We need a radio-controlled tracked trencher for orchards. Our dealers hire machines out to fruit growers, who cut one fertiliser trench down the middle of each tree row gap. Today that means a tractor that hits the branches, or a man walking in the dust. Plan on 200 a year. The trench should be about 300 mm wide at the bottom (270 to 350 is fine), normally 250 mm deep and at least 300 mm when they want it, at 12 m a minute or better. Between rows it should do 5 km/h, with everything at least 80 mm clear of the ground.

It has to fit under and between the trees: no more than 2.9 m long, 1.3 m wide and 1.25 m high, in any position of the tool. Keep it under 1,100 kg for the trailer, and under 30 kPa average ground pressure, because the roots are right there. Growers have diesel on site and 12 V boosters, so use those. Our dealers' workshops are set up for engines rated at 2,200 rpm.

Hire customers are rough. A buried root will catch the tool and hold the machine back with 7.5 kN, and nothing may bend. Somebody will haul on the manual tool control with 200 N. Radio must work at 50 m. If the signal drops or someone hits the stop, the machine must hold still and the cutter must stand within 2 seconds, and it must never start again by itself. It should also be usable by hand when the radio is dead. Cutting edges wear out quickly in stony soil, so they must change in the field with ordinary spanners.

# The design

**Loads that set the sizes**

The tool works below ground and must then lift clear. A 7.5 kN root is 0.8 of the machine's weight (950 kg × 9.81 = 9.3 kN), about what the tracks can grip. The steering clutches pass 600 N m to each sprocket. Its pitch radius is 8 × 72 / 2π = 92 mm, so both tracks could pull 13 kN. I check the tool at 7.5 kN and look at 13 kN as the limit.

**Design decisions**

1. **Drive the cutter from its middle.** A rotor held at its ends needs a drive case beside the cut. At 300 mm depth the shaft lies only 25 mm above ground, so a case of 98 mm radius would plough 73 mm deep outside the trench. I use one narrow leg, 66 mm wide, with a cutter head on each side. The heads droop 10°, which brings their lower rims 320 × sin 10° = 56 mm inward, under the leg. Blades bend alternately in and out, and a wear-steel share splits the remaining ridge. A welded share couldn't be changed in the field, so three M12 bolts hold it to a welded holder. Share and bolts stay within 215 mm of the cutter shaft; the inward-bent blades come near the middle only beyond 270 mm. A 7.5 kN root at the share's toe puts 8.9 kN on the lowest bolt, 106 MPa in shear.

2. **Belts and gears, not hydraulics, for cutter power.** A pump and motor would lose roughly a quarter of 25 kW, and 6 kW of heat needs its own cooler. A three-rib belt from a 140 to a 280 pulley also slips when a stone jams the cutter. Belt and gears give 6.3:1 overall, or 4.4:1 by a sliding cluster: 348 or 505 rpm at the blades.

3. **Make the gearbox the lifting arm.** Its trunnions are coaxial with the input shaft, so the belt keeps its length. A pivot 100 mm away would shift the pulley by up to 88 mm over the 52° swing. The jockey's float takes up only 11 mm of belt.

4. **Size the engine for cutting and creeping together.** The cutter at 450 N m and 348 rpm takes 16.4 kW, or 18.6 kW through 88% efficiency. Pulling 7.5 kN at 0.25 m/s adds about 2.4 kW with losses. A 26 kW water-cooled single-cylinder diesel at 2,200 rpm covers 21 kW.

5. **Tracks 230 mm wide.** Ground contact is 2 × 810 × 230 mm, so 9.3 kN gives 25 kPa. A 180 mm track would give 32 kPa and miss the limit. Each side has four cast-iron road wheels, a front sprocket in 42CrMo4 and a rear idler on a screw tensioner.

6. **A keel behind the cutter.** The trailing plate that follows the cutter takes the root. A 4 mm plate cannot carry that, so a 10 mm S355 keel runs down its front, in the lee of the leg, and through a 120 × 60 × 4 beam. The keel alone, 86 mm deep at its waist, sees 7.5 kN × 171 mm / 12,400 mm³ = 103 MPa. At the plate's lower bend it thins to 22 mm: 7.5 kN × 30 mm / 807 mm³ = 279 MPa, under S355's 355. The slotted beam sees about 94 MPa.

7. **Stopping is what the springs do.** Oil pressure holds back the springs that open the main clutch, brake the tracks, trip the cutter belt and brake the cutter. Lost signal, lost current or the stop button vents that oil. The trip lifts the belt's jockey roller, and a shoe wedges into a pulley groove: 400 N / sin 19° × 0.35 × 0.14 m = 60 N m. In hand mode the cutter valve latches only while the engine is cranked, with the cutter clutch out.

**What each axis needs and gets**

- **Tracks:** 7.5 kN at the grip limit; the clutches pass 13 kN. The idler sees both strands, 13 kN. Its 40 mm square slider carries this at 86 mm offset, 105 MPa in bending.
- **Cutter:** rated 450 N m; the engine can give 110 × 6.32 × 0.88 = 612 N m. The belt should slip near 700 N m (590 at the end of the jockey's float), below one coupling's 750 N m, even if one head takes everything.
- **Lift:** a 50 mm bore at 14 MPa pushes 27 kN. Fully raised, the lever is 141 mm, giving 3.9 kN m against about 1.5 kN m of arm and soil. Holding the root at working depth needs 17.4 kN of pull; the rod side gives 18.9 kN. At the lowest stop it needs 7.5 × 776 / 286 = 20.4 kN: work out what the arm's weight takes off, or enlarge the bore.

**Bought parts**

Engine, radiator, crawler gearbox with clutches and brakes, rubber tracks, belts, pulleys, ball couplings, bearings, seals, lift cylinder with holding valve and lock cock, valve bank, pump, battery, radio receiver and switches.

**Cables and hoses**

- The arm has no wiring. Only the two lift hoses follow a moving part, the cylinder barrel.
- The stop button's supply and the key switch's feed to the control box run in clips along the right deck and front bar; the mode switch cable lies on top.
- Four valves at 2 A and the fuel solenoid at 1 A make 9 A while trenching, or 11 A with the lift moving, on a 15 A fuse.

**Making, at 200 a year**

- Frame: sawn tube and channel, folded rails, welded. No volume here pays for press tools.
- Covers: 2 mm sheet, laser-cut and folded, so cut-outs need no tooling.
- Gear head, end caps, wheels, sprockets: sand castings, machined at seats, joints and running faces.
- Leg: laser-cut plates, welded, then faced and bored in line, because welding moves the gear centres.
- Gears: 16MnCr5, hobbed and case-hardened. Shafts: turned 42CrMo4.
- Blades: 42CrMo4, laser-cut, formed, hardened and ground.

**Assembly and service**

1. Weld and paint the frame; slide the travel gearbox in from the front, then fit wheels and tracks.
2. Build the leg and its idlers, then the gear head with its shafts, and screw them together.
3. Slip the pivot brackets over the trunnions, shim them to the rails, ream and bolt. Pin the cylinder and fit the cutter heads.
4. Fit jockey, engine, pulleys and belts, then radiator, valves and front bar.
5. Add deck, covers and hood; fill, bleed and test.

Each blade comes off with two M12 bolts, and the leg's share with three. The bolted front bar comes away for gearbox removal. Screwed doors open onto the travel belt, cutter pulley and right deck.

**Check against the brief**

- Trench width: about 300 mm at the floor, to be tested.
- Depth, 250 and 300 mm: met as cut, 250 mm working and 371 mm at the lowest stop. At 250 the trailing plate's foot runs 90 mm above the floor; the loose soil it leaves is to be measured.
- Pace: geared for 15.3 m a minute; whether the soil allows it is to be tested.
- Road speed, 5 km/h: met by gearing, 5.6 km/h.
- Clearance, 80 mm: met outside the running gear, 93 mm under the travel gearbox and 139 mm under the raised blades.
- Length, 2.9 m: met, 2.61 m when the trailing plate's foot reaches furthest back.
- Width, 1.3 m: met, 1.18 m with the throttle knob pulled out.
- Height, 1.25 m: met, 1.11 m with the hood fully raised.
- Mass: 950 kg estimated, to be weighed.
- Ground pressure, 30 kPa: met at that mass, 25 kPa average.
- Diesel, 12 V, 2,200 rpm: met.
- Root, 7.5 kN: calculated sound for a pull on the centre line at working depth; a catch at one corner, or at the lowest stop, is to be worked out, then tested.
- Hand pull, 200 N: met along the lever's swing; its 16 mm rod sees 200 × 259 / 402 = 129 MPa. Pulled sideways, its 10 mm head sees 200 × 329 / 300 = 219 MPa at the stop pin's hole, too near S235's 235: thicken it.
- Radio, 50 m: the receiver is rated 100 m; to be tested among trees.
- Stopping: springs brake both tracks and the lift valve holds the arm; the cutter should stand in 1.1 s of the 2 allowed (0.5 s trip stroke, 0.6 s braking), later in the fast gear. To be tested.
- No self-restart, and hand operation: provided by the latch and levers; to be tested.
- Field change of cutting edges: met, the 16 blades and the leg's share are all held by M12 bolts and nuts.

**Weak spots still open**

- At the lowest stop the hood plate's 380 mm lower edge sits 38 mm below ground and brushes the trench lips: trim it or raise the stop.
- The track tensioner has no recoil spring, so a stone in the track loads the idler directly; work out that load or add a spring.
- Belt slip and coupling rating are only 50 N m apart; measure the slip and set the jockey spring to suit.
- The share's holder is welded to the leg. Its front wears too, though more slowly behind the share, and renewing it is a workshop job; the buyer has yet to say if that will do.
- At the full 13 kN the S235 hood beam has little reserve at its welds, an estimated 220 MPa; calculate them properly or use S355.

design.py (build123d, millimetres) builds the pieces and their assembly, and ends with product, the parts list, where each made piece names the folder of its shop programs. Its other words: bodies: what moves as one, the first standing still; joins: how the copies of a body hold; joints: a tree, each at 0 in the pose drawn; stops: copies that meet at the end of a range; loops: pins that close a linkage; couples: gears, screws, belts and cables; followers: pushed along until they touch; rolls: how it runs on the floor; springs: their two ends; cables: drawn only; order: each copy with the way it comes from, and how far; show: about six seconds of the product at work; along: threaded on before the wire is fixed; pushed: stays until it is moved on; bends: pressed aside as the other moves; digs: goes into the ground; yearly: how many are made in a year; spec: the ratings, loads, sizes and flows of such a product; drives: what moves each axis; tools: tool points with their payload; tolerances: datums, sizes and fits that matter, by piece. Part 1 of 6:

FILE: design.py
"""Tracked orchard trenching robot, at work. x to the right, y forward from the rear idlers, z up.

Heights in the list of sizes count from the ground under the tracks. In the assembly z = 0 is the floor of the trench, TRENCH_DEPTH below that ground.
"""

from math import acos, asin, atan2, cos, degrees, dist, hypot, pi, prod, radians, sin, sqrt, tan

from build123d import *


SIDES = (-1, 1)  # left, right
TRENCH_DEPTH = 250  # to the lowest blade tip
CLEAR = {3: 3.4, 4: 4.5, 6: 7, 8: 9, 10: 11, 12: 13.5, 16: 17.5}  # clearance holes
HEXAGON = {6: (10, 4, 5.2, 7), 8: (13, 5.3, 6.8, 9.2), 10: (16, 6.4, 8.4, 11.4), 12: (18, 7.5, 10.8, 14.4),
           16: (24, 10, 14.8, 19.6), 20: (30, 12.5, 18, 24)}  # across flats, head, nut, lock nut
PITCH = {3: 0.5, 4: 0.7, 6: 1, 8: 1.25, 10: 1.5, 12: 1.75, 16: 2, 20: 2.5, 22: 1.5}
CLINCH_HOLE = 8.7
LEAD_IN, MILL_R = 0.8, 9
PRESS, BUSH_PRESS = 0.06, 0.08  # interference between two made pieces
HUB_GRIP = 0.016  # M7 bore of a hub that turns with its outer rings
IDLER_GRIP = 0.035  # P6 bore of an idler gear, which its tight fit alone holds on the heavily loaded outer ring
RING_PLAY = 0.02  # bores at the wide end of H7: covers and end caps slide over their standing outer rings by hand
GASKET = 0.5
CORD, CORD_GROOVE = 2, (1.6, 2.8)  # O-rings, and the depth and width of their grooves
SEAT = {25: 25.005, 30: 30.01, 35: 35.015, 40: 40.01, 55: 55.02, 75: 75.02}  # shaft seats of the bearings, k5 and m5

# Bearings (bore, outside, width; 6205, 6206 and 6208 with two seals) and circlips (groove, free edge, thickness)
B6205, B6206, B6208, B6011, B3215 = (25, 52, 15), (30, 62, 16), (40, 80, 18), (55, 90, 18), (75, 130, 41.3)
NJ206, NUP2207 = B6206, (35, 72, 23)  # rollers for the third shaft and the idlers: 13000 and 8000 hours at the rated torque
CLIP_25, CLIP_40, CLIP_75, CLIP_62 = (23.9, 31, 1.2), (37.5, 47, 1.75), (72, 85, 2.5), (65, 55, 2)  # DIN 471, DIN 472
IDLER_SEAT, SHAFT_BORE, OUTPUT_BORE = NUP2207[1] - IDLER_GRIP, B6206[1] + RING_PLAY, B6011[1] + RING_PLAY
ABUTMENT_D, ABUTMENT_L = 39.5, 1  # the step that bears on the inner ring of a 6206 or NJ206, clear of seal and cage
KEY_W, KEY_H, KEY_L, PINION_KEY_L, KEY_SEAT = 8, 7, 56, 36, 4  # DIN 6885 A for a 30 shaft
SPLINE_M, SPLINE_Z, SPLINE_D, SPLINE_BORE, SPLINE_PLAY = 2, 18, 40, 34.5, 0.2
BROACH_PILOT, KEYWAY_TOP, PINION_BORE, END_TAP = SPLINE_BORE - 0.2, B6206[0] / 2 + 3.3, SEAT[30] + 0.03, 26

# Tracks
TRACK_X, TRACK_W, TRACK_PITCH, TRACK_LINKS, CARCASS, LUG_H, LUG_SWEEP = 420, 230, 72, 42, 20, 16, -36
AXLE_Z, END_R = 175, 80  # idlers and sprockets
SPROCKET_Y, SPROCKET_T, SPROCKET_TEETH, SPROCKET_TIP = 1215, 20, 8, 99
SPROCKET_HUB, SPROCKET_HALF, SPROCKET_FILLET, SPROCKET_DRAFT = 70, 20, 4, 2
TOOTH_ROOT, TOOTH_TIP, TOOTH_R = (END_R - 6, 18), (SPROCKET_TIP, 7), 4  # radius and half width, for the 72 pitch of the track's links
WHEEL_YS, WHEEL_R, WHEEL_HALF, HUB_D = (195, 465, 735, 1005), 65, 55, 76
WHEEL_Z = LUG_H + CARCASS + WHEEL_R
WHEEL_SEATS = (-45, 23)  # where the two bearings start
STUB_D, STUB_ROOT = 32, -116
# The track's tight strand wraps the rear idler: 13 kN at full pull, 92 MPa at its axle's shoulder and 115 MPa in the butt weld to the slider
REAR_HUB_D, REAR_SEATS, REAR_LAND, REAR_HEAD, REAR_FILLET = 104, (-45, 20), 50, 65, 0.8

# Frame
RAIL_X, RAIL_W, RAIL_H, RAIL_T, RAIL_Y0, RAIL_Z = 140, 50, 100, 5, -110, 210
RAIL_TOP, RAIL_BOLT_X = RAIL_Z + RAIL_H, 168
BEAM_X, BEAM_W, BEAM_H, BEAM_Y0, BEAM_Y1, BEAM_Z, TUBE_T, TUBE_R = 335, 50, 80, 135, 1065, 110, 4, 6
CROSS, CROSS_YS, CROSS_Z = 60, (400, 900), 180
GUIDE_Y0, GUIDE_Y1, GUIDE_END_T, JACK_L = 62, 230, 20, 100
SLIDER, SLIDER_Y0, SLIDER_Y1, SLIDER_SCREW_Y, SLIDER_TRAVEL = 40, 26, 190, 140, (-25, 35)
SLIDER_X = BEAM_X - (BEAM_W - SLIDER) / 2 + TUBE_T
SLIDER_BEVEL = 15  # on both sides of its end; the weld to the idler axle fills them
BAR_H, BAR_W, BAR_T, REAR_BAR_X = 60, 40, 5, (-165, 400)
BRACKET_T, BRACKET_BOLTS = 12, [(y, z) for y in (-80, 60) for z in (238, 282)]
FITTED_D, SHIM_T = 13, 1  # brackets and rails are reamed together with the arm swinging free, and shimmed to the rails' width
BRACKET_X = RAIL_X - SHIM_T
SCALE_R, SCALE_ZERO, SCALE_LIFTS, TICK = (72, 92), -25, range(-15, 36, 5), (0.4, 0.3)  # depth scale: a tick is about 42 of depth
POINTER_PAD, POINTER_SCREWS = (50, 4), [(-14, 0), (14, 0)]
VALVE_PLATE_T = 10

# Covers
SKIN, SKIN_R = 2, 3
REAR_Y, SKIRT_Z = 130, 370
FRONT_Y = 1412
BONNET_X0, BONNET_X1, BONNET_Z, SHOULDER_R = -305, 533, 767, 48
BOX_X, BOX_END_X, BOX_Z, BOX_CORNER, BOX_RETURN = -560, -412, 605, 10, 40
FRONT_BAR_X = (BOX_X + 3, BONNET_X1 - 3)
SEAMS, SEAM_GAP, PANEL_Z = (-123, 244), 2, 600
SLOT_X, SLOT_Z = 294, (600, 740)
CLIP_BOLT, HOOK_AT, BOX_BOLTS = (348, 752), (409, 486), [(-459, 386), (-425, 402)]
LEDGE_X, LEDGE_SCREW_X, LEDGE_SCREW_YS = -330, -320, (200, 780, 1360)
DOOR_Y, DOOR_Z, DOOR_LAP = (200, 1240), (430, 720), 22
BELT_DOOR_Y, BELT_DOOR_Z = (600, 1280), (412, 565)
DOOR_SCREWS, BELT_DOOR_SCREWS = ([(y, z) for y in (ys[0], sum(ys) / 2, ys[1]) for z in (zs[0] - 12, zs[1] + 12)] for ys, zs in ((DOOR_Y, DOOR_Z), (BELT_DOOR_Y, BELT_DOOR_Z)))
SKIRT_SCREWS = [(y, 392) for y in (190, 770, 1350)]
NOSE_SCREW_XS, NOSE_SCREW_Z = (-520, -345, -260, 115, 490), 340
DECK_X, DECK_T, DECK_RIM = 300, 3, 36
DECK_TOP = SKIRT_Z + DECK_T
DECK_SCREWS = [(330, REAR_Y + 22), (380, REAR_Y + 22), (330, FRONT_Y - 22), (500, FRONT_Y - 22)]
GUARD_X0, GUARD_X1, GUARD_R, GUARD_PCD = -400, -141, 168, 304
GUARD_RAMP, GUARD_RAMP_L, GUARD_OPENING, SILL_Z = 21, 72, 276, RAIL_TOP + 4  # the guard's floor rises with the belt, clear of the track at full take-up
STAY_T, STAY_SCREWS = 5, [(-175, 250), (-135, 250)]
MUDGUARD_X, MUDGUARD_Y, MUDGUARD_Z, WEB_Y = (-396, -250), (-40, 1405), RAIL_TOP - SKIN, (133, 1020)
MUDGUARD_SCREWS = [(-270, y) for y in (60, 340, 1162, FRONT_Y - 22)]  # into its two stays, the valve plate and the front bar
PAN_Z, PAN_SLOPE, PAN_L, PAN_RIM, PAN_SCREWS = SKIRT_Z - 3, 3, 1240, 32, [(y, 20) for y in (120, 585, 1050)]  # the side box's floor drains forward

# Engine, cooling and exhaust
CRANK = (700, 470)
ENGINE_FEET, ENGINE_FOOT_T, ENGINE_SLOT = (-140, 140), 25, 30
TANK_X, TANK_Y, TANK_Z, FUEL_CAP = (-141, 283), (320, 920), 802, (80, 90)
FLYWHEEL_X, FLYWHEEL_D, FLYWHEEL_W, PULLEY_PCD, PULLEY_REGISTER = -215, 430, 80, 66, 30
ELBOW_AT, HOSE_Z, HOSE_D, HOSE_BORE, HOSE_STUB = (45, 450, 807), 846, 46, 38, 38.6
ELBOW_SCREWS = [(x, y) for x in (-30, 100) for y in (-38, 38)]
RADIATOR_Y, RADIATOR_H, NECK_X, CAP_X, CAP_Z = 990, 440, 262, -175, 780
NECK_D, NECK_Z, NECK_STUB, NECK_STUB_Z = 50, 897, (30, 66), 868  # the top hose rises to the filler, so the circuit fills and vents itself
WATER_PUMP_Z, BOTTOM_HOSE_Z, BOTTOM_STUB = 570, (357, 515), 32  # the bottom hose's upright leg follows the engine's slide and shake
SILENCER_Y, SILENCER_Z, SILENCER_D, SILENCER_X, EXHAUST_FLANGE_X = 40, 595, 130, (46, 382), -25
EXHAUST_D, EXHAUST_BEND, EXHAUST_PCD, PORT_Y = 52, 42, 84, 210
PUMP_AT, PUMP_SCREWS = (195, 820, 510), (-48, 48)

# Belts: B section, three ribs, ISO 4183 grooves
RIB_PITCH, RIB_W, RIB_FLANK, PULLEY_W, BELT_BACK = 19, 14, 19, 63, 6.5
CUTTER_BELT_X, TRAVEL_BELT_X = -345, -421
ENGINE_PULLEY_R, CUTTER_PULLEY_R, TRAVEL_PULLEY_R = 70, 140, 110
TRAVEL_INPUT = (1270, 440)
# The engine's slots set the cutter belt, until the jockey stands in the middle of its float; a roller in a slotted post then sets the travel belt.
TRAVEL_ROLLER, ROLLER_POST_X, ROLLER_SLOT, T_SLOT = (915, 502), -382, (466, 538), 14.2
AXLE_PAD_YS, AXLE_PAD_T = (-52, 52), 15

# Travel gearbox in its trenching gear. Each stage: teeth of pinion and wheel, and where the pair lies across the case.
TRAVEL_MODULE, TRAVEL_STAGES = 3, [(16, 38, (-44, -22)), (16, 40, (22, 44)), (14, 45, (-14, 14)), (17, 47, (50, 85))]
CASE_HALF, CASE_WALL, SLAVE_STROKE, SLAVE_D, SLAVE_PORT, NEUTRAL_SWITCH = 105, 10, 15, 50, 32, (-85, 1195, 580)
PISTON_Z = (30, 50)  # the piston of a spring-applied cylinder at the end of its stroke

# Cutter clutch
LEVER_PIVOT, LEVER_CRANK, LEVER_Y, LEVER_T, LEVER_HEAD, LEVER_END = (-116, 622), 68, 118.5, 10, 95, -470
LEVER_D, LEVER_HALF, LEVER_SWING = 16, 14, 125  # thrown over, it lies 25 degrees past centre, where the spring holds it with 22 N at the grip
POST_T, POST_HEAD, POST_SCREW, STOP_D, STOP_REACH = 10, 38, (-138, 580), 10, 25
SHOULDER_D, SHOULDER_L, SHOULDER_THREAD = 12, 12, 16  # ISO 7379
ROCKER_X, ROCKER_T, ROCKER_PIVOT, JOCKEY = -172, 12, (235, 405), (400, 436)
ROCKER_HUB, JOCKEY_R, JOCKEY_HALF, JOCKEY_RIM, JOCKEY_SEATS = 58, 70, 35, 8, (-18, 3)
ROCKER_FLOAT = 5  # degrees that the jockey follows the belt before the rocker meets the release pin: 11 of belt length
RELEASE_T, RELEASE_TAIL, RELEASE_FINGER, RELEASE_PIN, RELEASE_PIN_D = 10, (55, 386), (82, -36), (-70, -9), 12
INTERLOCK_AT, INTERLOCK_TOP, INTERLOCK_STROKE = (-166, 299), 26, 10
KEEPER_AT, KEEPER_ROD = (-180, 465), (174, 90, 152)
SPRING_Y, SPRING_Z, SPRING_D, SPRING_WIRE, SPRING_L, STUD_H = 157, 505, 56, 6, 236, 15  # its length is taken over the hooks' centre lines
# 8.8 N/mm: 563 N put 364 N in the slack strand, and the belt slips at 700 N m at the cutter (590 at the end of the float), under one coupling's 750
SPRING_FREE, SPRING_COILS, HOOK_PLAY = 172, 12, 0.5
EYE_BORE, EYE_D, EYE_W, EYE_L = 8, 18, 9, 50  # DIN 444 M8; its two nuts set the spring's length
TRIP_AT, TRIP_T, TRIP_STROKE, TRIP_ROD = (-220, 156, 350), 15, 30, 51.5  # the cylinder that declutches the cutter on a stop
ROCKER_PAD, ROCKER_PAD_L, ROCKER_LEDGE = (-92, -60), 60, RELEASE_PIN[1] + RELEASE_PIN_D / 2
BRAKE_Y, BRAKE_D, BRAKE_L, BRAKE_NOSE, BRAKE_STROKE = 25, 36, 85, 26, 8  # 400 N in a belt groove give 60 N m, and stop the blades in 0.6 s
SHOE_W, SHOE_H, SHOE_L, SHOE_DEPTH, SHOE_LIFT, SHOE_STUD = 20, 40, 30, 7, 4, 14

# Hand levers
VALVE_AT, VALVE_YS, VALVE_HUB, VALVE_FEET = (-368, 1050, RAIL_TOP + VALVE_PLATE_T), (-60, 0, 60), 115, [(50, -112), (50, 112)]
GEAR_STICK, RANGE_STICK, CLUTCH_STICK = (-10, 1180, 650), (-430, 1265, 578), (-514, 1310, 578)
LIFT_SWING, STEERING_SWING, GEAR_SWING, GEAR_GATE = (-5, 5), (-10, 0), 5, 5  # the steering levers are pulled away from the bonnet; the second shift plane lies lower
ACCUMULATOR_AT = (67, 39)  # on the valve bank's front face
ROD_D, GEAR_ROD_D, ROD_BEND, ROD_THREAD, ROD_NECK, KNOB_D = 12, 16, 48, 16, 9.4, 32
LEFT_ROD, RIGHT_ROD = (194, 22, 24), (190, 22, 24)  # the steering levers are splayed: straight, angle, end
LIFT_ROD, UPRIGHT_ROD, MAIN_CLUTCH_ROD = 204, 150, 130
GEAR_ROD, GEAR_TAPER, GEAR_RISE = 458, (270, 295), 4
GRIP, LONG_GRIP, SLIM_GRIP = (20, 26, 50), (20, 30, 70), (18, 19, 40)  # across the foot and the head, length

# Arm. Its own frame: origin on the third shaft, x down the leg, y out of the leg's back, z to the left.
PIVOT, LEG_SLOPE, LAY_SLOPE = (-170, 440), 45, 25
MODULE, BACKLASH, FACE_W, TRAIN_W = 5, 0.2, 20, 30
Z_PINION, Z_WHEEL, Z_FAST, Z_LOW, Z_IDLER, Z_OUTPUT = 17, 23, 21, 27, 23, 25
FORK_GAP, SHIFT, LOW_Z, DRIVEN_Z = 16, 44, 30, -72
CLUSTER_HUB, CLUSTER_SEAT, CLUSTER_PRESS = 56, 52, 0.09  # both ground and shrunk together dry, to hold 1000 N m
HEAD_R, HEAD_BACK, HEAD_END, HEAD_WALL, HEAD_WAIST, HEAD_RIM, RIM_DRAFT = 80, 88, 60, 10, 60, 20, 2
COVER_Z, COVER_T, LIP_H, LIP_T, FLANGE_T = 75, 20, 122, 16, 20
HEAD_HALF = COVER_Z - GASKET
COVER_SEAT, COVER_RELIEF, RAIL_SEAT, COUNTERBORE, FLANGE_RECESS = B6206[2] + 0.2, B6206[2] + 1, 12, (14, 8.5), (100, 14.5)
THROAT = (152, 106)  # opening between head and leg
LEG_SCREWS = [(y, z) for y in (-108, 108) for z in (-45, 0, 45)]
LAND_SCREWS = [(y, z) for z in (64, -64) for y in (-36, 36)]
LEG_DOWELS, DOWEL_D, DOWEL_L, DOWEL_DEPTH, DOWEL_SOCKET = [(-80, 62), (76, -62)], 8, 24, 11.5, 15
DOWEL_IN, DIAMOND_SHANK, DIAMOND_HEAD = 10, 8.01, 7.93  # the diamond pin takes up 0.1 between its hole and the round dowel's
TRUNNION_D, TRUNNION_END, TRUNNION_PCD, PILOT_D, NOSE_D, NOSE_SEAT, NOSE_END = 100, 146, 82, 50, 80, 280, 309
SLEEVE_D, SLEEVE_X, BUSH_D, TRUNNION_PLAY = 126, (98, 146), 110, 0.4
PINION_END, PULLEY_Z = -38, -CUTTER_BELT_X - PULLEY_W / 2
LEG_GAP, LEG_T, LEG_HALF, FOOT_R, WRAP_R, WRAP_T = 18, 15, 84, 98, 70, 6
LEG_TOP, LEG_FACE = HEAD_END + GASKET + FLANGE_T, LEG_GAP + LEG_T
LEG_SEAT = LEG_FACE - 1.5  # the seats of end caps and circlips, faced on the welded leg
CAP_T, CAP_PCD, CAP_ANGLES = 12, 172, (30, 90, 145)  # screws either side of the droop, uneven so that the cap fits one way only
CAP_PAD, CAP_BOSS, CAP_BOSS_Y, CAP_DRAFT, CAP_PASSAGE = (144, 3), 110, 13, 1.5, 44
DRAIN_AT, LEVEL_AT = (345, -60), (-45, -45)
SHARE_T, SHARE_EDGE, SHARE_BEVEL, SHARE_GAP = 12, [(260, -96), (535, -180)], 20, 8  # the gap to the leg wrap leaves room for the holder's weld
HOLDER_EDGE, SHARE_BOLTS = [(366, -114), (530, -164)], [(395, -104), (450, -121), (505, -138)]
PAD_X, PAD_HALF, PAD_T, HOOD_FOOT_T = (135, 378), 66, 12, 15
UPPER_PAD_SCREWS, LOWER_PAD_SCREWS = ([(side * 49, x) for side in SIDES] for x in (155, 330))  # the lower two go in from the front, clear of the roof
RAM_LUG, RAM_BASE, RAM_CLOSED, RAM_STROKE, PIN_D = (150, -135), (310, 180), 620, 200, 25
PIN_SHANK, PIN_CORD_Z = PIN_D - 0.03, 4 - LEG_SEAT

# Speed selector
RAIL_AT, FORK_T, FORK_SEAT, SELECTOR_D = (-74, 42), 15, 24, 16
SELECTOR_AT, SELECTOR_PAD, SELECTOR_T, SELECTOR_BOSS, BLOCK = (-8, -14), 91, 8, 28, 32
SELECTOR_PLATE, SELECTOR_WINDOW = (-80, 38, -52, 52), (-65, 31, -34, 34)
SELECTOR_SCREWS, FILLER_AT = [(x, z) for x in (-66, 28) for z in (-43, 43)], (-52, -14)
CRANK_Y, CRANK_T, FINGER_D, INDEX_R, INDEX_D, INDEX_DEPTH, SELECTOR_CORD_Y = 65, 8, 12, 26, 6, 4.5, 98
BLOCK_Y, BLOCK_TAIL, STICK_RISE, STICK_L, STICK_STUD = 105, -38, 30, 155, 13.5

# Cutter heads. Their own frame: origin in the ball coupling, z outward along the drooping axis.
COUPLING_X, DROOP = 148, 10
SEAL_LAND, HOUSING_Z, HEAD_SEAT, DISC_Z, DISC_T, HOUSING_LIP, HOUSING_PCD = 95, -80, -65, -26, 10, 138, 160
HEAD_GRIP, HEAD_CORD_Z, LIP_GAP = 0.03, -19.8, 0.8  # N7 bore; the O-ring on the coupling's pilot; room for the blade disc's tolerance
SPIGOT_ROOT, SPIGOT_END, SPIGOT_RECESS = -82, -16.7, (64, -21)
BLADES, BLADE_R, BLADE_T, BLADE_W, BLADE_HOLES = 8, 215, 6, 80, (-22, 22)
BLADE_ROOT, BLADE_CURL, BLADE_TURN, BLADE_EDGE, BLADE_BEVEL, BLADE_LAND = (-26, 40), 50, 60, (16, 55), 30, 1
BLADE_RAKE = 20  # the hollow of the scoop faces the soil by so much, and throws it
RACE_HALF, RACE_CLOCK = 12, 5  # spline teeth from the output gear's first

# Hood. Its own frame: origin in the middle of the rear plate's lower edge.
HOOD_AT, HOOD_LEAN, HOOD_T = (0, -1075, 187), 6, 4
HOOD_HALF, HOOD_H, HOOD_FOOT, HOOD_SHOULDER, NOTCH_HALF, NOTCH_Z = 322, 400, 190, 112, 245, 188
WING_PIVOT, WING_SLOPE, WING_BOLT, WING_HOLES = (171, 305), 35, 138, [(298, 351), (298, 315)]
WING_SPAN, WING_RISE, WING_T = (-18, 212), 20, 3
HOOD_L, ROOF_HALF, HOOD_BEAM_Z, HOOD_BEAM_H = 400, 136, 122, 120
SCRAPER_Y, SCRAPER_TOP, SCRAPER_KNEE, SCRAPER_R, SCRAPER_LIP, SCRAPER_FOOT, FOOT_HALF = 34, 122, -150, 150, (122, -292), -334, 150
CHEEK_T, STRIP_T, STRIP_H, STRIP_Z, STRIP_SCREWS = 6, 6, 28, -321, (-115, 0, 115)
CHEEK_DEPTH, BRACE_H = 56, 100
KEEL_T, KEEL_DEPTH, KEEL_WAIST, KEEL_TOE = 10, 140, 90, (150, -306)  # keel and hood beam bear the tracks' whole pull at the foot, 13 kN

# Oil tank, battery and electrics
OIL_AT, OIL_W, OIL_L, OIL_H, OIL_T = (425, 1010), 170, 400, 270, 2
OIL_BOLTS, OIL_PORTS, OIL_SUCTION, BOSS_D, BOSS_H = [(x, y) for x in (-60, 60) for y in (-218, 218)], (-110, 85), (150, 56), 34, 12
SUCTION_X, TAIL_L = 312, 42  # the hose tails of strainer and pump face each other on this line
BATTERY_AT, BATTERY = (425, 320), (173, 260, 205)
STRAP_BOLTS, CLEAT_T, BATTERY_PAD_T, SQUEEZED = (-152, 152), 8, 5, 0.8
CONTROL_AT, CONTROL, CONTROL_WALL = (432, 620), (160, 240, 80), 3
LID_SCREWS = [(x, y) for x in (-72, 72) for y in (-112, 112)]
CONTROL_FEET, GLAND_YS, GLAND_Z = [(-55, 95), (62, -75)], (-75, -31, 25, 57, 89), 52
BOARD, BOARD_AT = (100, 150, 1.6), (0, -25, 14)
BOARD_HOLES = [(x, y) for x in (-45, 45) for y in (-70, 0, 70)]
BOARD_PLUGS = {"engine": (-33, -50), "valves": (-33, -6), "supply": (-33, 50), "receiver": (32, 60), "mode": (-1, 60)}
RECEIVER_AT, RECEIVER_HOLES = (12, 85, 14), [(-38, 0), (38, 0)]
THROTTLE_AT, STOP_AT, KEY_AT, MODE_AT, PANEL_HOLE, THROTTLE_STROKE = (1350, 575), (1350, 505), (1350, 435), (1350, 380), 22.5, 40
AERIAL_AT = (300, 440)
LOOM_D, LOOM_X, LOOM_Y, COAX_D, CLIP_REACH, CLIP_WALL = 7, 314, FRONT_Y - 11, 5, 19, 2.5
DECK_CLIPS, BAR_CLIPS, BOX_CLIP = [(LOOM_X + CLIP_REACH, y) for y in (570, 760, 1275)], [(x, LOOM_Y - CLIP_REACH) for x in (-320, -100, 120)], (-390, 179)
RADIATOR_BOLTS = [(side * RAIL_BOLT_X, RADIATOR_Y - 45) for side in SIDES]


def polar(radius, angle, centre=(0, 0)):
    return (centre[0] + radius * cos(radians(angle)), centre[1] + radius * sin(radians(angle)))


def bolt_circle(pcd, count, start=0, centre=(0, 0)):
    return [polar(pcd / 2, start + k * 360 / count, centre) for k in range(count)]


def centres(teeth_a, teeth_b):
    return MODULE * (teeth_a + teeth_b) / 2


def heading(a, b):
    return degrees(atan2(b[1] - a[1], b[0] - a[0]))


def frame(origin, z_dir, x_dir=None):
    return Plane(origin=origin, x_dir=x_dir, z_dir=z_dir).location


def across(x, at, side=1):
    """A place on an axis that runs across the machine through (y, z), with z toward that side."""
    return frame((x, *at), (side, 0, 0), (0, 1, 0))


def rearward(y, at=(0, 0)):
    """A place on an upright cross wall at (x, z), with z toward the rear."""
    return frame((at[0], y, at[1]), (0, -1, 0), (1, 0, 0))


# Sizes that follow from the others
SECOND = polar(centres(Z_PINION, Z_LOW), 180 + LEG_SLOPE - LAY_SLOPE)
INPUT = polar(centres(Z_PINION, Z_WHEEL), 180 + LEG_SLOPE, SECOND)
IDLER_XS = [centres(Z_PINION, Z_IDLER) + k * centres(Z_IDLER, Z_IDLER) for k in range(3)]
FOOT = (IDLER_XS[-1] + centres(Z_IDLER, Z_OUTPUT), 0)
COVER_SCREWS = [*(polar(HEAD_R + 9, a, INPUT) for a in (150, 215, 280)), (-164, 28), (-90, 96), (20, 97), (52, 0), (10, -128), (-66, -160)]
COVER_DOWELS = [polar(HEAD_R + 7, 183, INPUT), (52, 88)]
CLAMP_LUG = (22, -HEAD_WALL / 2, HEAD_WALL / 2)
CLAMP_LUGS = [(-182, -30), polar(HEAD_R - HEAD_WALL - 9, 245, INPUT), (15, -95)]  # hold the casting while it is milled
FINGER_AT = (RAIL_AT[0] - SELECTOR_AT[0], SHIFT / 2)
SELECTOR_SWING = 2 * degrees(atan2(FINGER_AT[1], -FINGER_AT[0]))
SCRAPER_TAPER = degrees(atan2(HOOD_FOOT - FOOT_HALF, -SCRAPER_FOOT))
NOTCH_SLOPE = (HOOD_H - NOTCH_Z) / NOTCH_HALF
GROUND = Pos(0, 0, TRENCH_DEPTH)
ARM = frame((0, *PIVOT), (-1, 0, 0), (0, *polar(1, 180 + LEG_SLOPE))) * Pos(-INPUT[0], -INPUT[1])
HOOD = Pos(*HOOD_AT) * Rot(-HOOD_LEAN, 0, 0)
PAN = Pos(0, REAR_Y, PAN_Z) * Rot(-PAN_SLOPE, 0, 0)
HUB, RAM_EYE = (tuple((ARM * Pos(*at)).position)[1:] for at in (FOOT, RAM_LUG))
RAM_L = dist(RAM_BASE, RAM_EYE)
POINTER_TURN = 180 + LEG_SLOPE - SCALE_ZERO
HOOD_MITRE = 90 - LEG_SLOPE - HOOD_LEAN
HOOD_BEAM_L = ((ARM.inverse() * HOOD * Pos(0, HOOD_T, HOOD_BEAM_Z)).position.Y - LEG_HALF - PAD_T - HOOD_FOOT_T) / cos(radians(HOOD_MITRE))
RELEASE_X = ROCKER_X + 1
UPPER_BALL = (LEVER_PIVOT[0] - LEVER_CRANK, LEVER_Y - LEVER_T - STUD_H, LEVER_PIVOT[1])
LOWER_BALL = (RELEASE_X + RELEASE_T + STUD_H, *RELEASE_TAIL)
LINK_WAY = (Vector(UPPER_BALL) - Vector(LOWER_BALL)).normalized()
BACK = Plane(origin=(0, 0, 0), x_dir=(0, 0, 1), z_dir=(0, 1, 0))  # on the arm's back: across, then down the leg
ORIGIN = [(0, 0)]


# ---------------------------------------------------------------- sketches

def closed(edges):
    face = Face(Wire(edges))
    return face if face.normal_at().Z > 0 else -face


def chained(stations):
    """Edges round a loop of stations, each a sharp point or the three points of an arc."""
    edges = []
    for here, following in zip(stations, stations[1:] + stations[:1]):
        if len(here) == 3:
            edges.append(Edge.make_three_point_arc(*here))
        if (Vector(here[-1]) - Vector(following[0])).length > 1e-6:
            edges.append(Edge.make_line(here[-1], following[0]))
    return edges


def outline(*corners):
    """A polygon of corners (u, v) or (u, v, radius)."""
    stations = []
    for k, corner in enumerate(corners):
        here = Vector(*corner[:2])
        if len(corner) == 2 or not corner[2]:
            stations.append([here])
            continue
        back, ahead = ((Vector(*corners[n % len(corners)][:2]) - here).normalized() for n in (k - 1, k + 1))
        half, radius = acos(back.dot(ahead)) / 2, corner[2]
        crown = (back + ahead).normalized() * (radius / sin(half) - radius)
        stations.append([here + back * radius / tan(half), here + crown, here + ahead * radius / tan(half)])
    return closed(chained(stations))


def rectangle(u0, u1, v0, v1, radius=0):
    return outline((u0, v0, radius), (u1, v0, radius), (u1, v1, radius), (u0, v1, radius))


def centred(width, height, radius=0):
    return rectangle(-width / 2, width / 2, -height / 2, height / 2, radius)


def disc(diameter, at=(0, 0)):
    return Pos(*at) * Face(Wire.make_circle(diameter / 2))


def wrapped(*wheels):
    """What a string encloses, run anticlockwise round wheels (u, v, radius); a negative radius presses from outside."""
    leaving = [heading(a, b) - 90 + degrees(asin((a[2] - b[2]) / dist(a[:2], b[:2]))) for a, b in zip(wheels, wheels[1:] + wheels[:1])]
    stations = []
    for k, wheel in enumerate(wheels):
        turn = (leaving[k] - leaving[k - 1]) % (360 if wheel[2] > 0 else -360)
        stations.append([polar(wheel[2], leaving[k - 1] + turn * share, wheel) for share in (0, 0.5, 1)])
    return closed(chained(stations))


def slot(a, b, width):
    return wrapped((*a, width / 2), (*b, width / 2))


def folded(thickness, *corners):
    """The section of a bent sheet: one face as corners (u, v, inside radius), with the metal on its left."""
    ways = [heading(a, b) for a, b in zip(corners, corners[1:])]
    near, far = [], []
    for corner, before, after in zip(corners, ways[:1] + ways, ways + ways[-1:]):
        turn = (after - before + 180) % 360 - 180
        inside = corner[2] if turn else 0
        near.append((*corner[:2], inside + thickness * (turn > 0)))
        far.append((*polar(thickness / cos(radians(turn / 2)), before + turn / 2 + 90, corner), inside + thickness * (turn < 0)))
    return outline(*near, *far[::-1])


def turned(start, outside, inside=(), edge=LEAD_IN):
    """Half the section of a turned piece from z = start: steps (diameter, up to z), with every proud corner chamfered."""
    def side(steps):
        starts = [start, *(z for _, z in steps)]
        return [(d / 2, z) for (d, end), begin in zip(steps, starts) for z in (begin, end)]

    points, corners = side(outside) + side(inside or [(0, outside[-1][1])])[::-1], []
    for before, here, after in zip(points[-1:] + points, points, points[1:] + points[:1]):
        proud = (heading(here, after) - heading(before, here)) % 360 < 180
        if edge and proud and here[0] and min(dist(before, here), dist(here, after)) > 2.2 * edge:
            corners += [polar(edge, heading(here, before), here), polar(edge, heading(here, after), here)]
        else:
            corners.append(here)
    return Plane.XZ * outline(*corners)


def grooved(diameter, clip, z):
    """The two steps that lead up to and through the groove of a circlip that starts at z."""
    return [(diameter, z - 0.05), (clip[0], z + clip[2] + 0.05)]


def sealed(diameter, bore, z):
    """The two steps that lead up to and through the groove of an O-ring at z, which seals in that bore."""
    depth, width = CORD_GROOVE
    return [(diameter, z - width / 2), (bore - 2 * depth, z + width / 2)]


def flank(module, count, radius, backlash):
    """Half the angle that a 20 degree involute tooth spans at a radius."""
    pressure = radians(20)
    local = acos(min(module * count / 2 * cos(pressure) / radius, 1))
    return degrees((pi / 2 - backlash / module) / count + tan(pressure) - pressure - tan(local) + local)


def root_fillet(module, count, backlash, slope):
    """Radius and angle of the point that the hob's rounded corner cuts at that slope."""
    pressure, pitch, corner = radians(20), module * count / 2, 0.18 * module
    depth = 1.25 * module - corner
    rolled = depth * tan(radians(slope))
    centre = pi * module / 4 - backlash / 2 + depth * tan(pressure) + corner / cos(pressure)
    sideways, outward = rolled + corner * sin(radians(slope)), pitch - depth - corner * cos(radians(slope))
    return hypot(sideways, outward), degrees((centre + rolled) / pitch - atan2(sideways, outward))


def tooth_gaps(module, count, backlash):
    """The gaps that a hob cuts; the first tooth stands on +x."""
    radii = [module * (count / 2 + height) for height in (-0.35, 0, 0.5, 1.05)]
    side = [*(root_fillet(module, count, backlash, slope) for slope in (0, 35, 52, 62)), *((r, flank(module, count, r, backlash)) for r in radii)]
    lower, upper = [Vector(polar(r, angle)) for r, angle in side], [Vector(polar(r, 360 / count - angle)) for r, angle in side]
    gap = closed([Edge.make_spline(lower), Edge.make_three_point_arc(lower[-1], polar(side[-1][0], 180 / count), upper[-1]),
                  Edge.make_spline(upper[::-1]), Edge.make_three_point_arc(upper[0], polar(side[0][0], 180 / count), lower[0])])
    return [Rot(0, 0, k * 360 / count) * gap for k in range(count)]


def spline_corners():
    """The corners of the broached hole that fits the splined shafts."""
    radii = (SPLINE_BORE / 2, SPLINE_M * SPLINE_Z / 2 + 0.3, SPLINE_D / 2 + 0.15)
    tooth = [(r, -flank(SPLINE_M, SPLINE_Z, r, -0.1)) for r in radii]
    tooth += [(r, -angle) for r, angle in tooth[::-1]]
    return [polar(r, angle + k * 360 / SPLINE_Z) for k in range(SPLINE_Z) for r, angle in tooth]


def tip_diameter(count):
    return MODULE * (count + 2)


def box_section(width, height):
    return centred(width, height, TUBE_R) - centred(width - 2 * TUBE_T, height - 2 * TUBE_T, TUBE_R - TUBE_T)


def channel_section(back, leg, wall):
    return rectangle(-back / 2, back / 2, 0, leg) - rectangle(wall - back / 2, back / 2 - wall, wall, leg + 1)


def rib_half(height):
    """Half the width of a belt rib and of its groove, at a height above the pitch line."""
    return RIB_W / 2 + height * tan(radians(RIB_FLANK))


def belt_grooves(radius, middle):
    return [Plane.XZ * outline(*((radius + h, middle + k * RIB_PITCH + s * rib_half(h)) for h, s in ((-11, -1), (4, -1), (4, 1), (-11, 1))))
            for k in (-1, 0, 1)]


def swapped(points):
    return [(b, a) for a, b in points]


def route(radius, *points):
    """A centre line through points in space, with round bends."""
    edges, last = [], Vector(points[0])
    for here, after in zip(map(Vector, points[1:-1]), map(Vector, points[2:])):
        back, ahead = (last - here).normalized(), (after - here).normalized()
        half = acos(back.dot(ahead)) / 2
        start, end = (here + way * radius / tan(half) for way in (back, ahead))
        if (start - last).length > 1e-6:
            edges.append(Edge.make_line(last, start))
        edges.append(Edge.make_tangent_arc(start, -back, end))
        last = end
    return Wire([*edges, Edge.make_line(last, points[-1])])


def mouth(path, diameter, bore=0):
    """A round section at the start of a centre line."""
    return Plane(origin=path @ 0, z_dir=path % 0) * (disc(diameter) - disc(bore) if bore else disc(diameter))


# ---------------------------------------------------------------- features

def bosses(diameter, points, start, end, plane=Plane.XY, mode=Mode.ADD):
    extrude([plane.offset(start) * disc(diameter, at) for at in points], end - start, mode=mode)


def holes(diameter, points, start, end, plane=Plane.XY):
    bosses(diameter, points, start, end, plane, Mode.SUBTRACT)


def lead_ins(diameter, points, z):
    """Chamfers the mouths of holes in a face that looks toward +z."""
    with Locations(*((*at, z) for at in points)):
        Cone(diameter / 2 - LEAD_IN, diameter / 2 + 3 * LEAD_IN, 4 * LEAD_IN, mode=Mode.SUBTRACT)


def pad(sketch, start, end, plane=Plane.XY, mode=Mode.ADD):
    faces = sketch if isinstance(sketch, list) else sketch.faces()
    extrude([plane.offset(start) * face for face in faces], end - start, dir=plane.z_dir, mode=mode)


def pocket(sketch, start, end, plane=Plane.XY):
    pad(sketch, start, end, plane, Mode.SUBTRACT)


# ---------------------------------------------------------------- frame and running gear

def rail(side):
    """Channel 100 x 50 x 5 along y, lying on its back; +x is up on the left rail and down on the right."""
    up, half, flange_z = -side, RAIL_H / 2, RAIL_BOLT_X - RAIL_X
    top, bottom = (sorted((way * half, way * (half - RAIL_T))) for way in (up, -up))
    with BuildPart() as piece:
        extrude(Plane.XZ.offset(-FRONT_Y) * folded(RAIL_T, (-half, RAIL_W), (-half, 0, RAIL_T), (half, 0, RAIL_T), (half, RAIL_W)), FRONT_Y - RAIL_Y0)
        holes(FITTED_D, [(up * (z - RAIL_Z - RAIL_H / 2), y) for y, z in BRACKET_BOLTS], 0, RAIL_T)
        holes(CLEAR[12], [(SPROCKET_Y + y, flange_z) for y in AXLE_PAD_YS], *bottom, Plane.YZ)
        holes(CLEAR[12], [(FRONT_Y - 22, flange_z)], *top, Plane.YZ)
        holes(CLEAR[8], [(RADIATOR_BOLTS[0][1], flange_z)], *top, Plane.YZ)
        for flange in (top, bottom):  # the lower slots pass the key for the engine bolts
            pocket([slot((CRANK[0] + y - ENGINE_SLOT / 2, flange_z), (CRANK[0] + y + ENGINE_SLOT / 2, flange_z), CLEAR[16]) for y in ENGINE_FEET], *flange, Plane.YZ)
        if side < 0:
            holes(12.5, [(INTERLOCK_AT[1], -INTERLOCK_AT[0] - RAIL_X)], *top, Plane.YZ)
    return piece.part


def make_left_rail():
    return rail(-1)


def make_right_rail():
    return rail(1)


def make_cross_tube():
    with BuildPart() as piece:
        extrude(Plane.YZ * box_section(CROSS, CROSS), BEAM_X + BEAM_W / 2, both=True)
    return piece.part


def make_track_beam():
    with BuildPart() as piece:
        extrude(Plane.XZ.offset(-BEAM_Y1) * box_section(BEAM_W, BEAM_H), BEAM_Y1 - BEAM_Y0)
        holes(STUB_D + 0.2, [(y, WHEEL_Z - BEAM_Z) for y in WHEEL_YS], -BEAM_W / 2, BEAM_W / 2, Plane.YZ)
    return piece.part


def make_tensioner_guide():
    with BuildPart() as piece:
        extrude(Plane.XZ.offset(-GUIDE_Y1) * box_section(BEAM_W, BEAM_W), GUIDE_Y1 - GUIDE_Y0)
        pocket(slot(*((SLIDER_SCREW_Y + y, 0) for y in SLIDER_TRAVEL), CLEAR[12]), -BEAM_W / 2, 0, Plane.YZ)
    return piece.part


def make_tensioner_end():
    with BuildPart() as piece:
        extrude(centred(BEAM_W - 3, BEAM_W - 3, TUBE_R), GUIDE_END_T)
        Hole(16 / 2)
    return piece.part


def make_tensioner_slider():
    half = SLIDER / 2
    with BuildPart() as piece:
        extrude(Plane.XZ.offset(-SLIDER_Y1) * centred(SLIDER, SLIDER, 2), SLIDER_Y1 - SLIDER_Y0)
        pocket([outline((side * (half - SLIDER_BEVEL), SLIDER_Y0), (side * half, SLIDER_Y0), (side * half, SLIDER_Y0 + SLIDER_BEVEL)) for side in SIDES], -half, half)
        holes(12, [(SLIDER_SCREW_Y, 0)], -half, half, Plane.YZ)
    return piece.part


def axle(root, seats, bore=0):
    clip_z = seats[1] + B6205[2]
    with BuildPart() as piece:
        revolve(turned(root, [(STUB_D, seats[0]), *grooved(SEAT[25], CLIP_25, clip_z), (SEAT[25], clip_z + 5)], [(bore, clip_z + 5)]), Axis.Z)
    return piece.part


def make_stub_axle():
    return axle(STUB_ROOT, WHEEL_SEATS)


REAR_ROOT = SLIDER_X - SLIDER / 2 - TRACK_X


def idler_axle_section():
    clip_z = REAR_SEATS[1] + B6208[2]
    return turned(REAR_ROOT, [(REAR_HEAD, REAR_ROOT + SLIDER), (REAR_LAND, REAR_SEATS[0]), *grooved(SEAT[40], CLIP_40, clip_z), (SEAT[40], clip_z + 6)])


def make_idler_axle():
    """The flat on its head is butt-welded to the end of the tensioner slider."""
    with BuildPart() as piece:
        revolve(idler_axle_section(), Axis.Z)
        circles = piece.edges().filter_by(GeomType.CIRCLE)
        fillet([circles.filter_by_position(Axis.Z, z - 0.1, z + 0.1).sort_by(SortBy.RADIUS)[0] for z in (REAR_ROOT + SLIDER, REAR_SEATS[0])], REAR_FILLET)
        split(bisect_by=Plane.YZ.offset(SLIDER_Y0), keep=Keep.BOTTOM)
    return piece.part


def make_jockey_axle():
    return axle(CUTTER_BELT_X - ROCKER_X, JOCKEY_SEATS)


def make_roller_axle():
    return axle(TRAVEL_BELT_X - ROLLER_POST_X, JOCKEY_SEATS, 13)


def make_roller_post():
    with BuildPart() as piece:
        extrude(outline((-30, VALVE_AT[2]), (30, VALVE_AT[2]), (24, ROLLER_SLOT[1] + 22, 10), (-24, ROLLER_SLOT[1] + 22, 10)), POST_T)
        pocket(slot(*((0, z) for z in ROLLER_SLOT), T_SLOT), 0, POST_T)
    return piece.part


def wheel_bore(half, seats, sizes=B6205):
    """Half the section of a bore with a seat for a bearing at each end."""
    seat, waist, first = (sizes[1] - HUB_GRIP) / 2, sizes[1] / 2 - 3, seats[0] + sizes[2]
    return Plane.XZ * outline((0, -half), (seat + LEAD_IN, -half), (seat, LEAD_IN - half), (seat, first), (waist, first),
                              (waist, seats[1]), (seat, seats[1]), (seat, half - LEAD_IN), (seat + LEAD_IN, half), (0, half))


def bearing_spacer(seats, sizes=B6205):
    """Lies between two inner rings and takes the fitting force past the balls; its collar centres it in the hub."""
    length, neck = seats[1] - seats[0] - sizes[2], sizes[0] + 7
    with BuildPart() as piece:
        revolve(turned(0, [(neck, 1.5), (sizes[1] - 6.6, length - 1.5), (neck, length)], [(sizes[0] + 0.5, length)], 0.5), Axis.Z)
    return piece.part


def make_wheel_spacer():
    return bearing_spacer(WHEEL_SEATS)


def make_idler_wheel_spacer():
    return bearing_spacer(REAR_SEATS, B6208)


def make_roller_spacer():
    return bearing_spacer(JOCKEY_SEATS)


WHEEL_RIM = [(HUB_D / 2, 27, 5), (WHEEL_R, 31), (WHEEL_R, WHEEL_HALF - 2), (WHEEL_R - 2, WHEEL_HALF), (0, WHEEL_HALF)]
IDLER_RIM = [(END_R, 11), (REAR_HUB_D / 2, 11, 3), (REAR_HUB_D / 2 - 2, WHEEL_HALF), (0, WHEEL_HALF)]


def both_halves(corners):
    return Plane.XZ * outline(*corners, *((c[0], -c[1], *c[2:]) for c in corners[::-1] if c[1]))


def make_road_wheel():
    with BuildPart() as piece:
        revolve(both_halves(WHEEL_RIM), Axis.Z)
        revolve(wheel_bore(WHEEL_HALF, WHEEL_SEATS), Axis.Z, mode=Mode.SUBTRACT)
    return piece.part


def make_idler_wheel():
    with BuildPart() as piece:
        revolve(both_halves(IDLER_RIM), Axis.Z)
        revolve(wheel_bore(WHEEL_HALF, REAR_SEATS, B6208), Axis.Z, mode=Mode.SUBTRACT)
    return piece.part


def sprocket_casting(half):
    """Teeth and hub, drafted both ways from the middle."""
    (root, foot), (tip, crest), hub = TOOTH_ROOT, TOOTH_TIP, SPROCKET_HUB / 2
    with BuildSketch() as teeth:
        Circle(END_R)
        with PolarLocations(0, SPROCKET_TEETH):
            add(outline((root, -foot), (tip, -crest, TOOTH_R), (tip, crest, TOOTH_R), (root, foot)))
        fillet(teeth.vertices().filter_by(lambda corner: hypot(corner.X, corner.Y) < END_R + 1), TOOTH_R)
    with BuildPart() as casting:
        extrude(teeth.sketch, SPROCKET_T / 2, taper=SPROCKET_DRAFT)
        mirror(about=Plane.XY)
        revolve(both_halves([(hub + 2 * SPROCKET_FILLET, SPROCKET_T / 2), (hub, SPROCKET_T / 2, SPROCKET_FILLET),
                             (hub - (half - SPROCKET_T / 2) * tan(radians(SPROCKET_DRAFT)), half), (0, half)]), Axis.Z)
    return casting.part


def make_sprocket():
    casting = sprocket_casting(SPROCKET_HALF)
    with BuildPart() as piece:
        add(casting)
        pocket(outline(*spline_corners()), -SPROCKET_HALF, SPROCKET_HALF)
        with Locations(Plane.XY.offset(SPROCKET_HALF), Plane.YX.offset(SPROCKET_HALF)):
            CounterSinkHole(BROACH_PILOT / 2, SPLINE_D / 2 + LEAD_IN, SPROCKET_HALF, 90)
    return piece.part


def make_rear_bar():
    """Channel 60 x 40 x 5 along x, lying on its back; -y is up."""
    with BuildPart() as piece:
        extrude(Plane.YZ.offset(REAR_BAR_X[0]) * channel_section(BAR_H, BAR_W, BAR_T), REAR_BAR_X[1] - REAR_BAR_X[0])
        holes(CLEAR[8], [(x, y - REAR_Y) for x, y in DECK_SCREWS[:2]], 0, BAR_H / 2, Plane.XZ)
    return piece.part


def make_front_bar():
    """Channel 60 x 40 x 5 along x, lying on its back; +y is up."""
    with BuildPart() as piece:
        extrude(Plane.YZ.offset(FRONT_BAR_X[0]) * channel_section(BAR_H, BAR_W, BAR_T), FRONT_BAR_X[1] - FRONT_BAR_X[0])
        holes(CLEAR[8], [(x, FRONT_Y - y) for x, y in DECK_SCREWS[2:] + BAR_CLIPS], -BAR_H / 2, 0, Plane.XZ)
        holes(CLEAR[12], [(side * RAIL_BOLT_X, 22) for side in SIDES], 0, BAR_H / 2, Plane.XZ)
        holes(CLEAR[8], [(x, FRONT_Y - y) for x, y in MUDGUARD_SCREWS[3:]], 0, BAR_H / 2, Plane.XZ)
        holes(CLINCH_HOLE, [(x, 0) for x in NOSE_SCREW_XS], 0, BAR_T)
    return piece.part


def make_ram_lug():
    reach = CROSS_YS[0] - CROSS / 2 - RAM_BASE[0]
    with BuildPart() as piece:
        extrude(outline((-28, -24, 20), (reach, -24), (reach, 24), (-28, 24, 20)), BRACKET_T)
        Hole(PIN_D / 2)
    return piece.part


def make_valve_plate():
    inner = -RAIL_X - 10 - VALVE_AT[0]
    with BuildPart() as piece:
        extrude(outline((-27, -170, 4), (115, -170, 25), (115, 0, 15), (inner, 0), (inner, 125), (-10, 125, 8)), VALVE_PLATE_T)
        holes(8, VALVE_FEET + [(x - VALVE_AT[0], y - VALVE_AT[1]) for x, y in MUDGUARD_SCREWS[2:3]], 0, VALVE_PLATE_T)
    return piece.part


def scale_ticks():
    """The ends of the depth scale's ticks; every third is long."""
    return [[polar(r, SCALE_ZERO - lift, PIVOT) for r in (SCALE_R[0], SCALE_R[1] + 8 * (lift % 15 == 0))] for lift in SCALE_LIFTS]


def make_pivot_bracket():
    with BuildPart() as piece:
        extrude(outline((RAIL_Y0, RAIL_Z + 5, 10), (90, RAIL_Z + 5, 10), (90, RAIL_TOP + 5, 20), polar(80, 25, PIVOT), PIVOT,
                        polar(80, 205, PIVOT), (-235, 320, 20), (-190, 230, 15)), BRACKET_T)
        holes(SLEEVE_D + 0.2, [PIVOT], 0, BRACKET_T)
        holes(FITTED_D, BRACKET_BOLTS, 0, BRACKET_T)
        holes(8, STAY_SCREWS, 0, BRACKET_T)
        pocket([slot(*ends, TICK[0]) for ends in scale_ticks()], BRACKET_T - TICK[1], BRACKET_T)
    return piece.part


def make_bracket_shim():
    with BuildPart() as piece:
        extrude(rectangle(RAIL_Y0 + 5, 85, RAIL_Z + 10, RAIL_TOP - 10, 5), SHIM_T)
        holes(FITTED_D + 0.3, BRACKET_BOLTS, 0, SHIM_T)
    return piece.part


def make_depth_pointer():
    with BuildPart() as piece:
        extrude(wrapped((*POINTER_SCREWS[0], 11), (SCALE_R[0] + 8, 0, 1.5)), SKIN)
        holes(CLEAR[6], POINTER_SCREWS, 0, SKIN)
    return piece.part


def make_pivot_sleeve():
    length = SLEEVE_X[1] - SLEEVE_X[0]
    with BuildPart() as piece:
        revolve(turned(0, [(SLEEVE_D, length)], [(BUSH_D, length)]), Axis.Z)
        holes(6, [(0, 16)], 0, SLEEVE_D, Plane.YZ)
    return piece.part

def make_pivot_bush():
    length = SLEEVE_X[1] - SLEEVE_X[0] - 1
    with BuildPart() as piece:
        revolve(turned(-2, [(SLEEVE_D - 4, 0), (BUSH_D + BUSH_PRESS, length)], [(TRUNNION_D, length)], 0.5), Axis.Z)
        holes(5, [(0, 16)], 0, SLEEVE_D, Plane.YZ)
    return piece.part


def pin(*middle):
    """Goes through two plates, with a circlip outside each."""
    with BuildPart() as piece:
        revolve(turned(-LEG_SEAT - 5, [*grooved(PIN_SHANK, CLIP_25, -LEG_SEAT - 0.2 - CLIP_25[2]), *middle, (PIN_SHANK, LEG_SEAT + 5)]), Axis.Z)
    return piece.part


def make_pin():
    """Carries an eye of the lift cylinder."""
    return pin(*grooved(PIN_SHANK, CLIP_25, LEG_SEAT + 0.2))


def make_idler_pin():
    """Pressed into the left leg plate, which seals it and keeps it from turning; an O-ring seals it in the right one."""
    return pin(*sealed(PIN_SHANK, PIN_D, PIN_CORD_Z), (PIN_SHANK, LEG_GAP), *grooved(PIN_D + PRESS, CLIP_25, LEG_SEAT + 0.2))


# ---------------------------------------------------------------- gear head

def head_hull(offset):
    """The gear head from the side: round about the pivot, level on top, and running on past the leg."""
    corner = 20
    crown_x = HEAD_BACK - corner + INPUT[0] - INPUT[1] - (HEAD_R - corner) * sqrt(2)
    return wrapped((*INPUT, HEAD_R + offset), (110, -54, corner + offset), (110, HEAD_BACK - corner, corner + offset), (crown_x, HEAD_BACK - corner, corner + offset))


def head_outline(offset, end=HEAD_END):
    return (head_hull(offset) - rectangle(end, 200, -200, 200)).face()


def head_body(half, end):
    """The wall, its two rims and the lip for the leg, whose backs are drafted."""
    path = head_hull(0).outer_wire()
    ahead, slope, lip = path % 0, RIM_DRAFT / HEAD_RIM, HEAD_END - LIP_T
    outward = Vector(ahead.Y, -ahead.X) * (-1 if head_hull(0).is_inside(path @ 0 + Vector(ahead.Y, -ahead.X)) else 1)
    waist = [(0, HEAD_WAIST, 3), (HEAD_RIM + 5, HEAD_WAIST + slope * (HEAD_RIM + 5))]
    with BuildPart() as body:
        extrude(head_outline(HEAD_RIM, end), half, both=True)
        sweep(Plane(origin=path @ 0, x_dir=outward, z_dir=ahead) * outline(*waist, *((u, -v, *rest) for u, v, *rest in waist[::-1])), path, mode=Mode.SUBTRACT)
        extrude(outline((lip, -LIP_H), (end, -LIP_H), (end, LIP_H), (lip + 0.7, LIP_H), (lip, HEAD_BACK - 2), (lip - 0.5, -96)), half, both=True)
    return body.part


def make_gear_head():
    x0, x1, z0, z1 = SELECTOR_PLATE
    body = head_body(HEAD_HALF, HEAD_END)
    with BuildPart() as piece:
        add(body)
        pad(rectangle(z0, z1, x0, x1, 10), HEAD_BACK - 1, SELECTOR_PAD, BACK)
        pocket(head_outline(-HEAD_WALL, HEAD_END - LIP_T), -HEAD_HALF, HEAD_HALF)
        bosses(CLAMP_LUG[0], CLAMP_LUGS, *CLAMP_LUG[1:])
        holes(CLEAR[6], CLAMP_LUGS, *CLAMP_LUG[1:])
        pocket(centred(*THROAT, MILL_R), HEAD_END - LIP_T, HEAD_END, Plane.YZ)
        pocket(rectangle(*SELECTOR_WINDOW[2:], *SELECTOR_WINDOW[:2], MILL_R), HEAD_BACK - HEAD_WALL, SELECTOR_PAD, BACK)
        holes(8, swapped(SELECTOR_SCREWS), HEAD_BACK - HEAD_WALL, SELECTOR_PAD, BACK)
        holes(12, LEG_SCREWS, HEAD_END - LIP_T - 7, HEAD_END, Plane.YZ)
        holes(8, LAND_SCREWS, HEAD_END - LIP_T, HEAD_END, Plane.YZ)
        holes(DOWEL_D, LEG_DOWELS, HEAD_END - DOWEL_DEPTH, HEAD_END, Plane.YZ)
        for side in SIDES:
            holes(8, COVER_SCREWS, *sorted((side * THROAT[1] / 2, side * HEAD_HALF)))
            holes(DOWEL_D, COVER_DOWELS, *sorted((side * (HEAD_HALF - DOWEL_DEPTH), side * HEAD_HALF)))
    return piece.part


def make_cover_gasket():
    with BuildPart() as piece:
        extrude(head_outline(HEAD_RIM), GASKET)
        pocket(head_outline(-HEAD_WALL, HEAD_END - LIP_T), 0, GASKET)
        holes(CLEAR[8], COVER_SCREWS + COVER_DOWELS, 0, GASKET)
    return piece.part


def make_left_head_cover():
    """Its inner face lies at z = 0."""
    shafts = [INPUT, SECOND, (0, 0)]
    with BuildPart() as piece:
        extrude(head_outline(HEAD_RIM), COVER_T)
        holes(SHAFT_BORE, shafts, 0, COVER_SEAT)
        holes(SELECTOR_D, [RAIL_AT], 0, RAIL_SEAT)
        chamfer([wire.edge() for wire in piece.faces().sort_by(Axis.Z)[0].inner_wires()], LEAD_IN)
        holes(PILOT_D, shafts, 0, COVER_RELIEF)
        holes(PILOT_D, [INPUT], 0, COVER_T)
        holes(CLEAR[8], COVER_SCREWS + bolt_circle(TRUNNION_PCD, 6, 15, INPUT), 0, COVER_T)
        holes(COUNTERBORE[0], bolt_circle(TRUNNION_PCD, 6, 15, INPUT), 0, COUNTERBORE[1])
        holes(DOWEL_D, COVER_DOWELS, 0, DOWEL_SOCKET)
    return piece.part


def make_right_head_cover():
    left = make_left_head_cover()
    with BuildPart() as piece:
        mirror(left, Plane.XY)
        holes(10, [LEVEL_AT], -COVER_T, 0)
    return piece.part


def make_left_trunnion():
    """Its nose carries the input shaft's outer bearing, close to the pulley."""
    face, clip_z = COVER_Z + COVER_T, NOSE_SEAT + B6206[2]
    with BuildPart() as piece:
        revolve(turned(face - 2.5, [(PILOT_D - 0.04, face), (TRUNNION_D - TRUNNION_PLAY, TRUNNION_END), (NOSE_D, NOSE_END)],
                       [(42, NOSE_SEAT - 2), (54, NOSE_SEAT), *grooved(B6206[1], CLIP_62, clip_z), (B6206[1], NOSE_END)]), Axis.Z)
        holes(8, bolt_circle(TRUNNION_PCD, 6, 15), face, face + 20)
    return piece.part


def make_right_trunnion():
    face, end = COVER_Z + COVER_T, -TRUNNION_END - POINTER_PAD[1]
    with BuildPart() as piece:
        revolve(turned(end, [(POINTER_PAD[0], -TRUNNION_END), (TRUNNION_D - TRUNNION_PLAY, -face), (PILOT_D - 0.04, 2.5 - face)]), Axis.Z)
        holes(8, bolt_circle(TRUNNION_PCD, 6, 15), -face - 20, -face)
        holes(6, [polar(x, POINTER_TURN) for x, _ in POINTER_SCREWS], end, end + 16)
    return piece.part


KEY_ZS = ((PINION_END - COVER_Z) / 2, PULLEY_Z + PULLEY_W / 2)
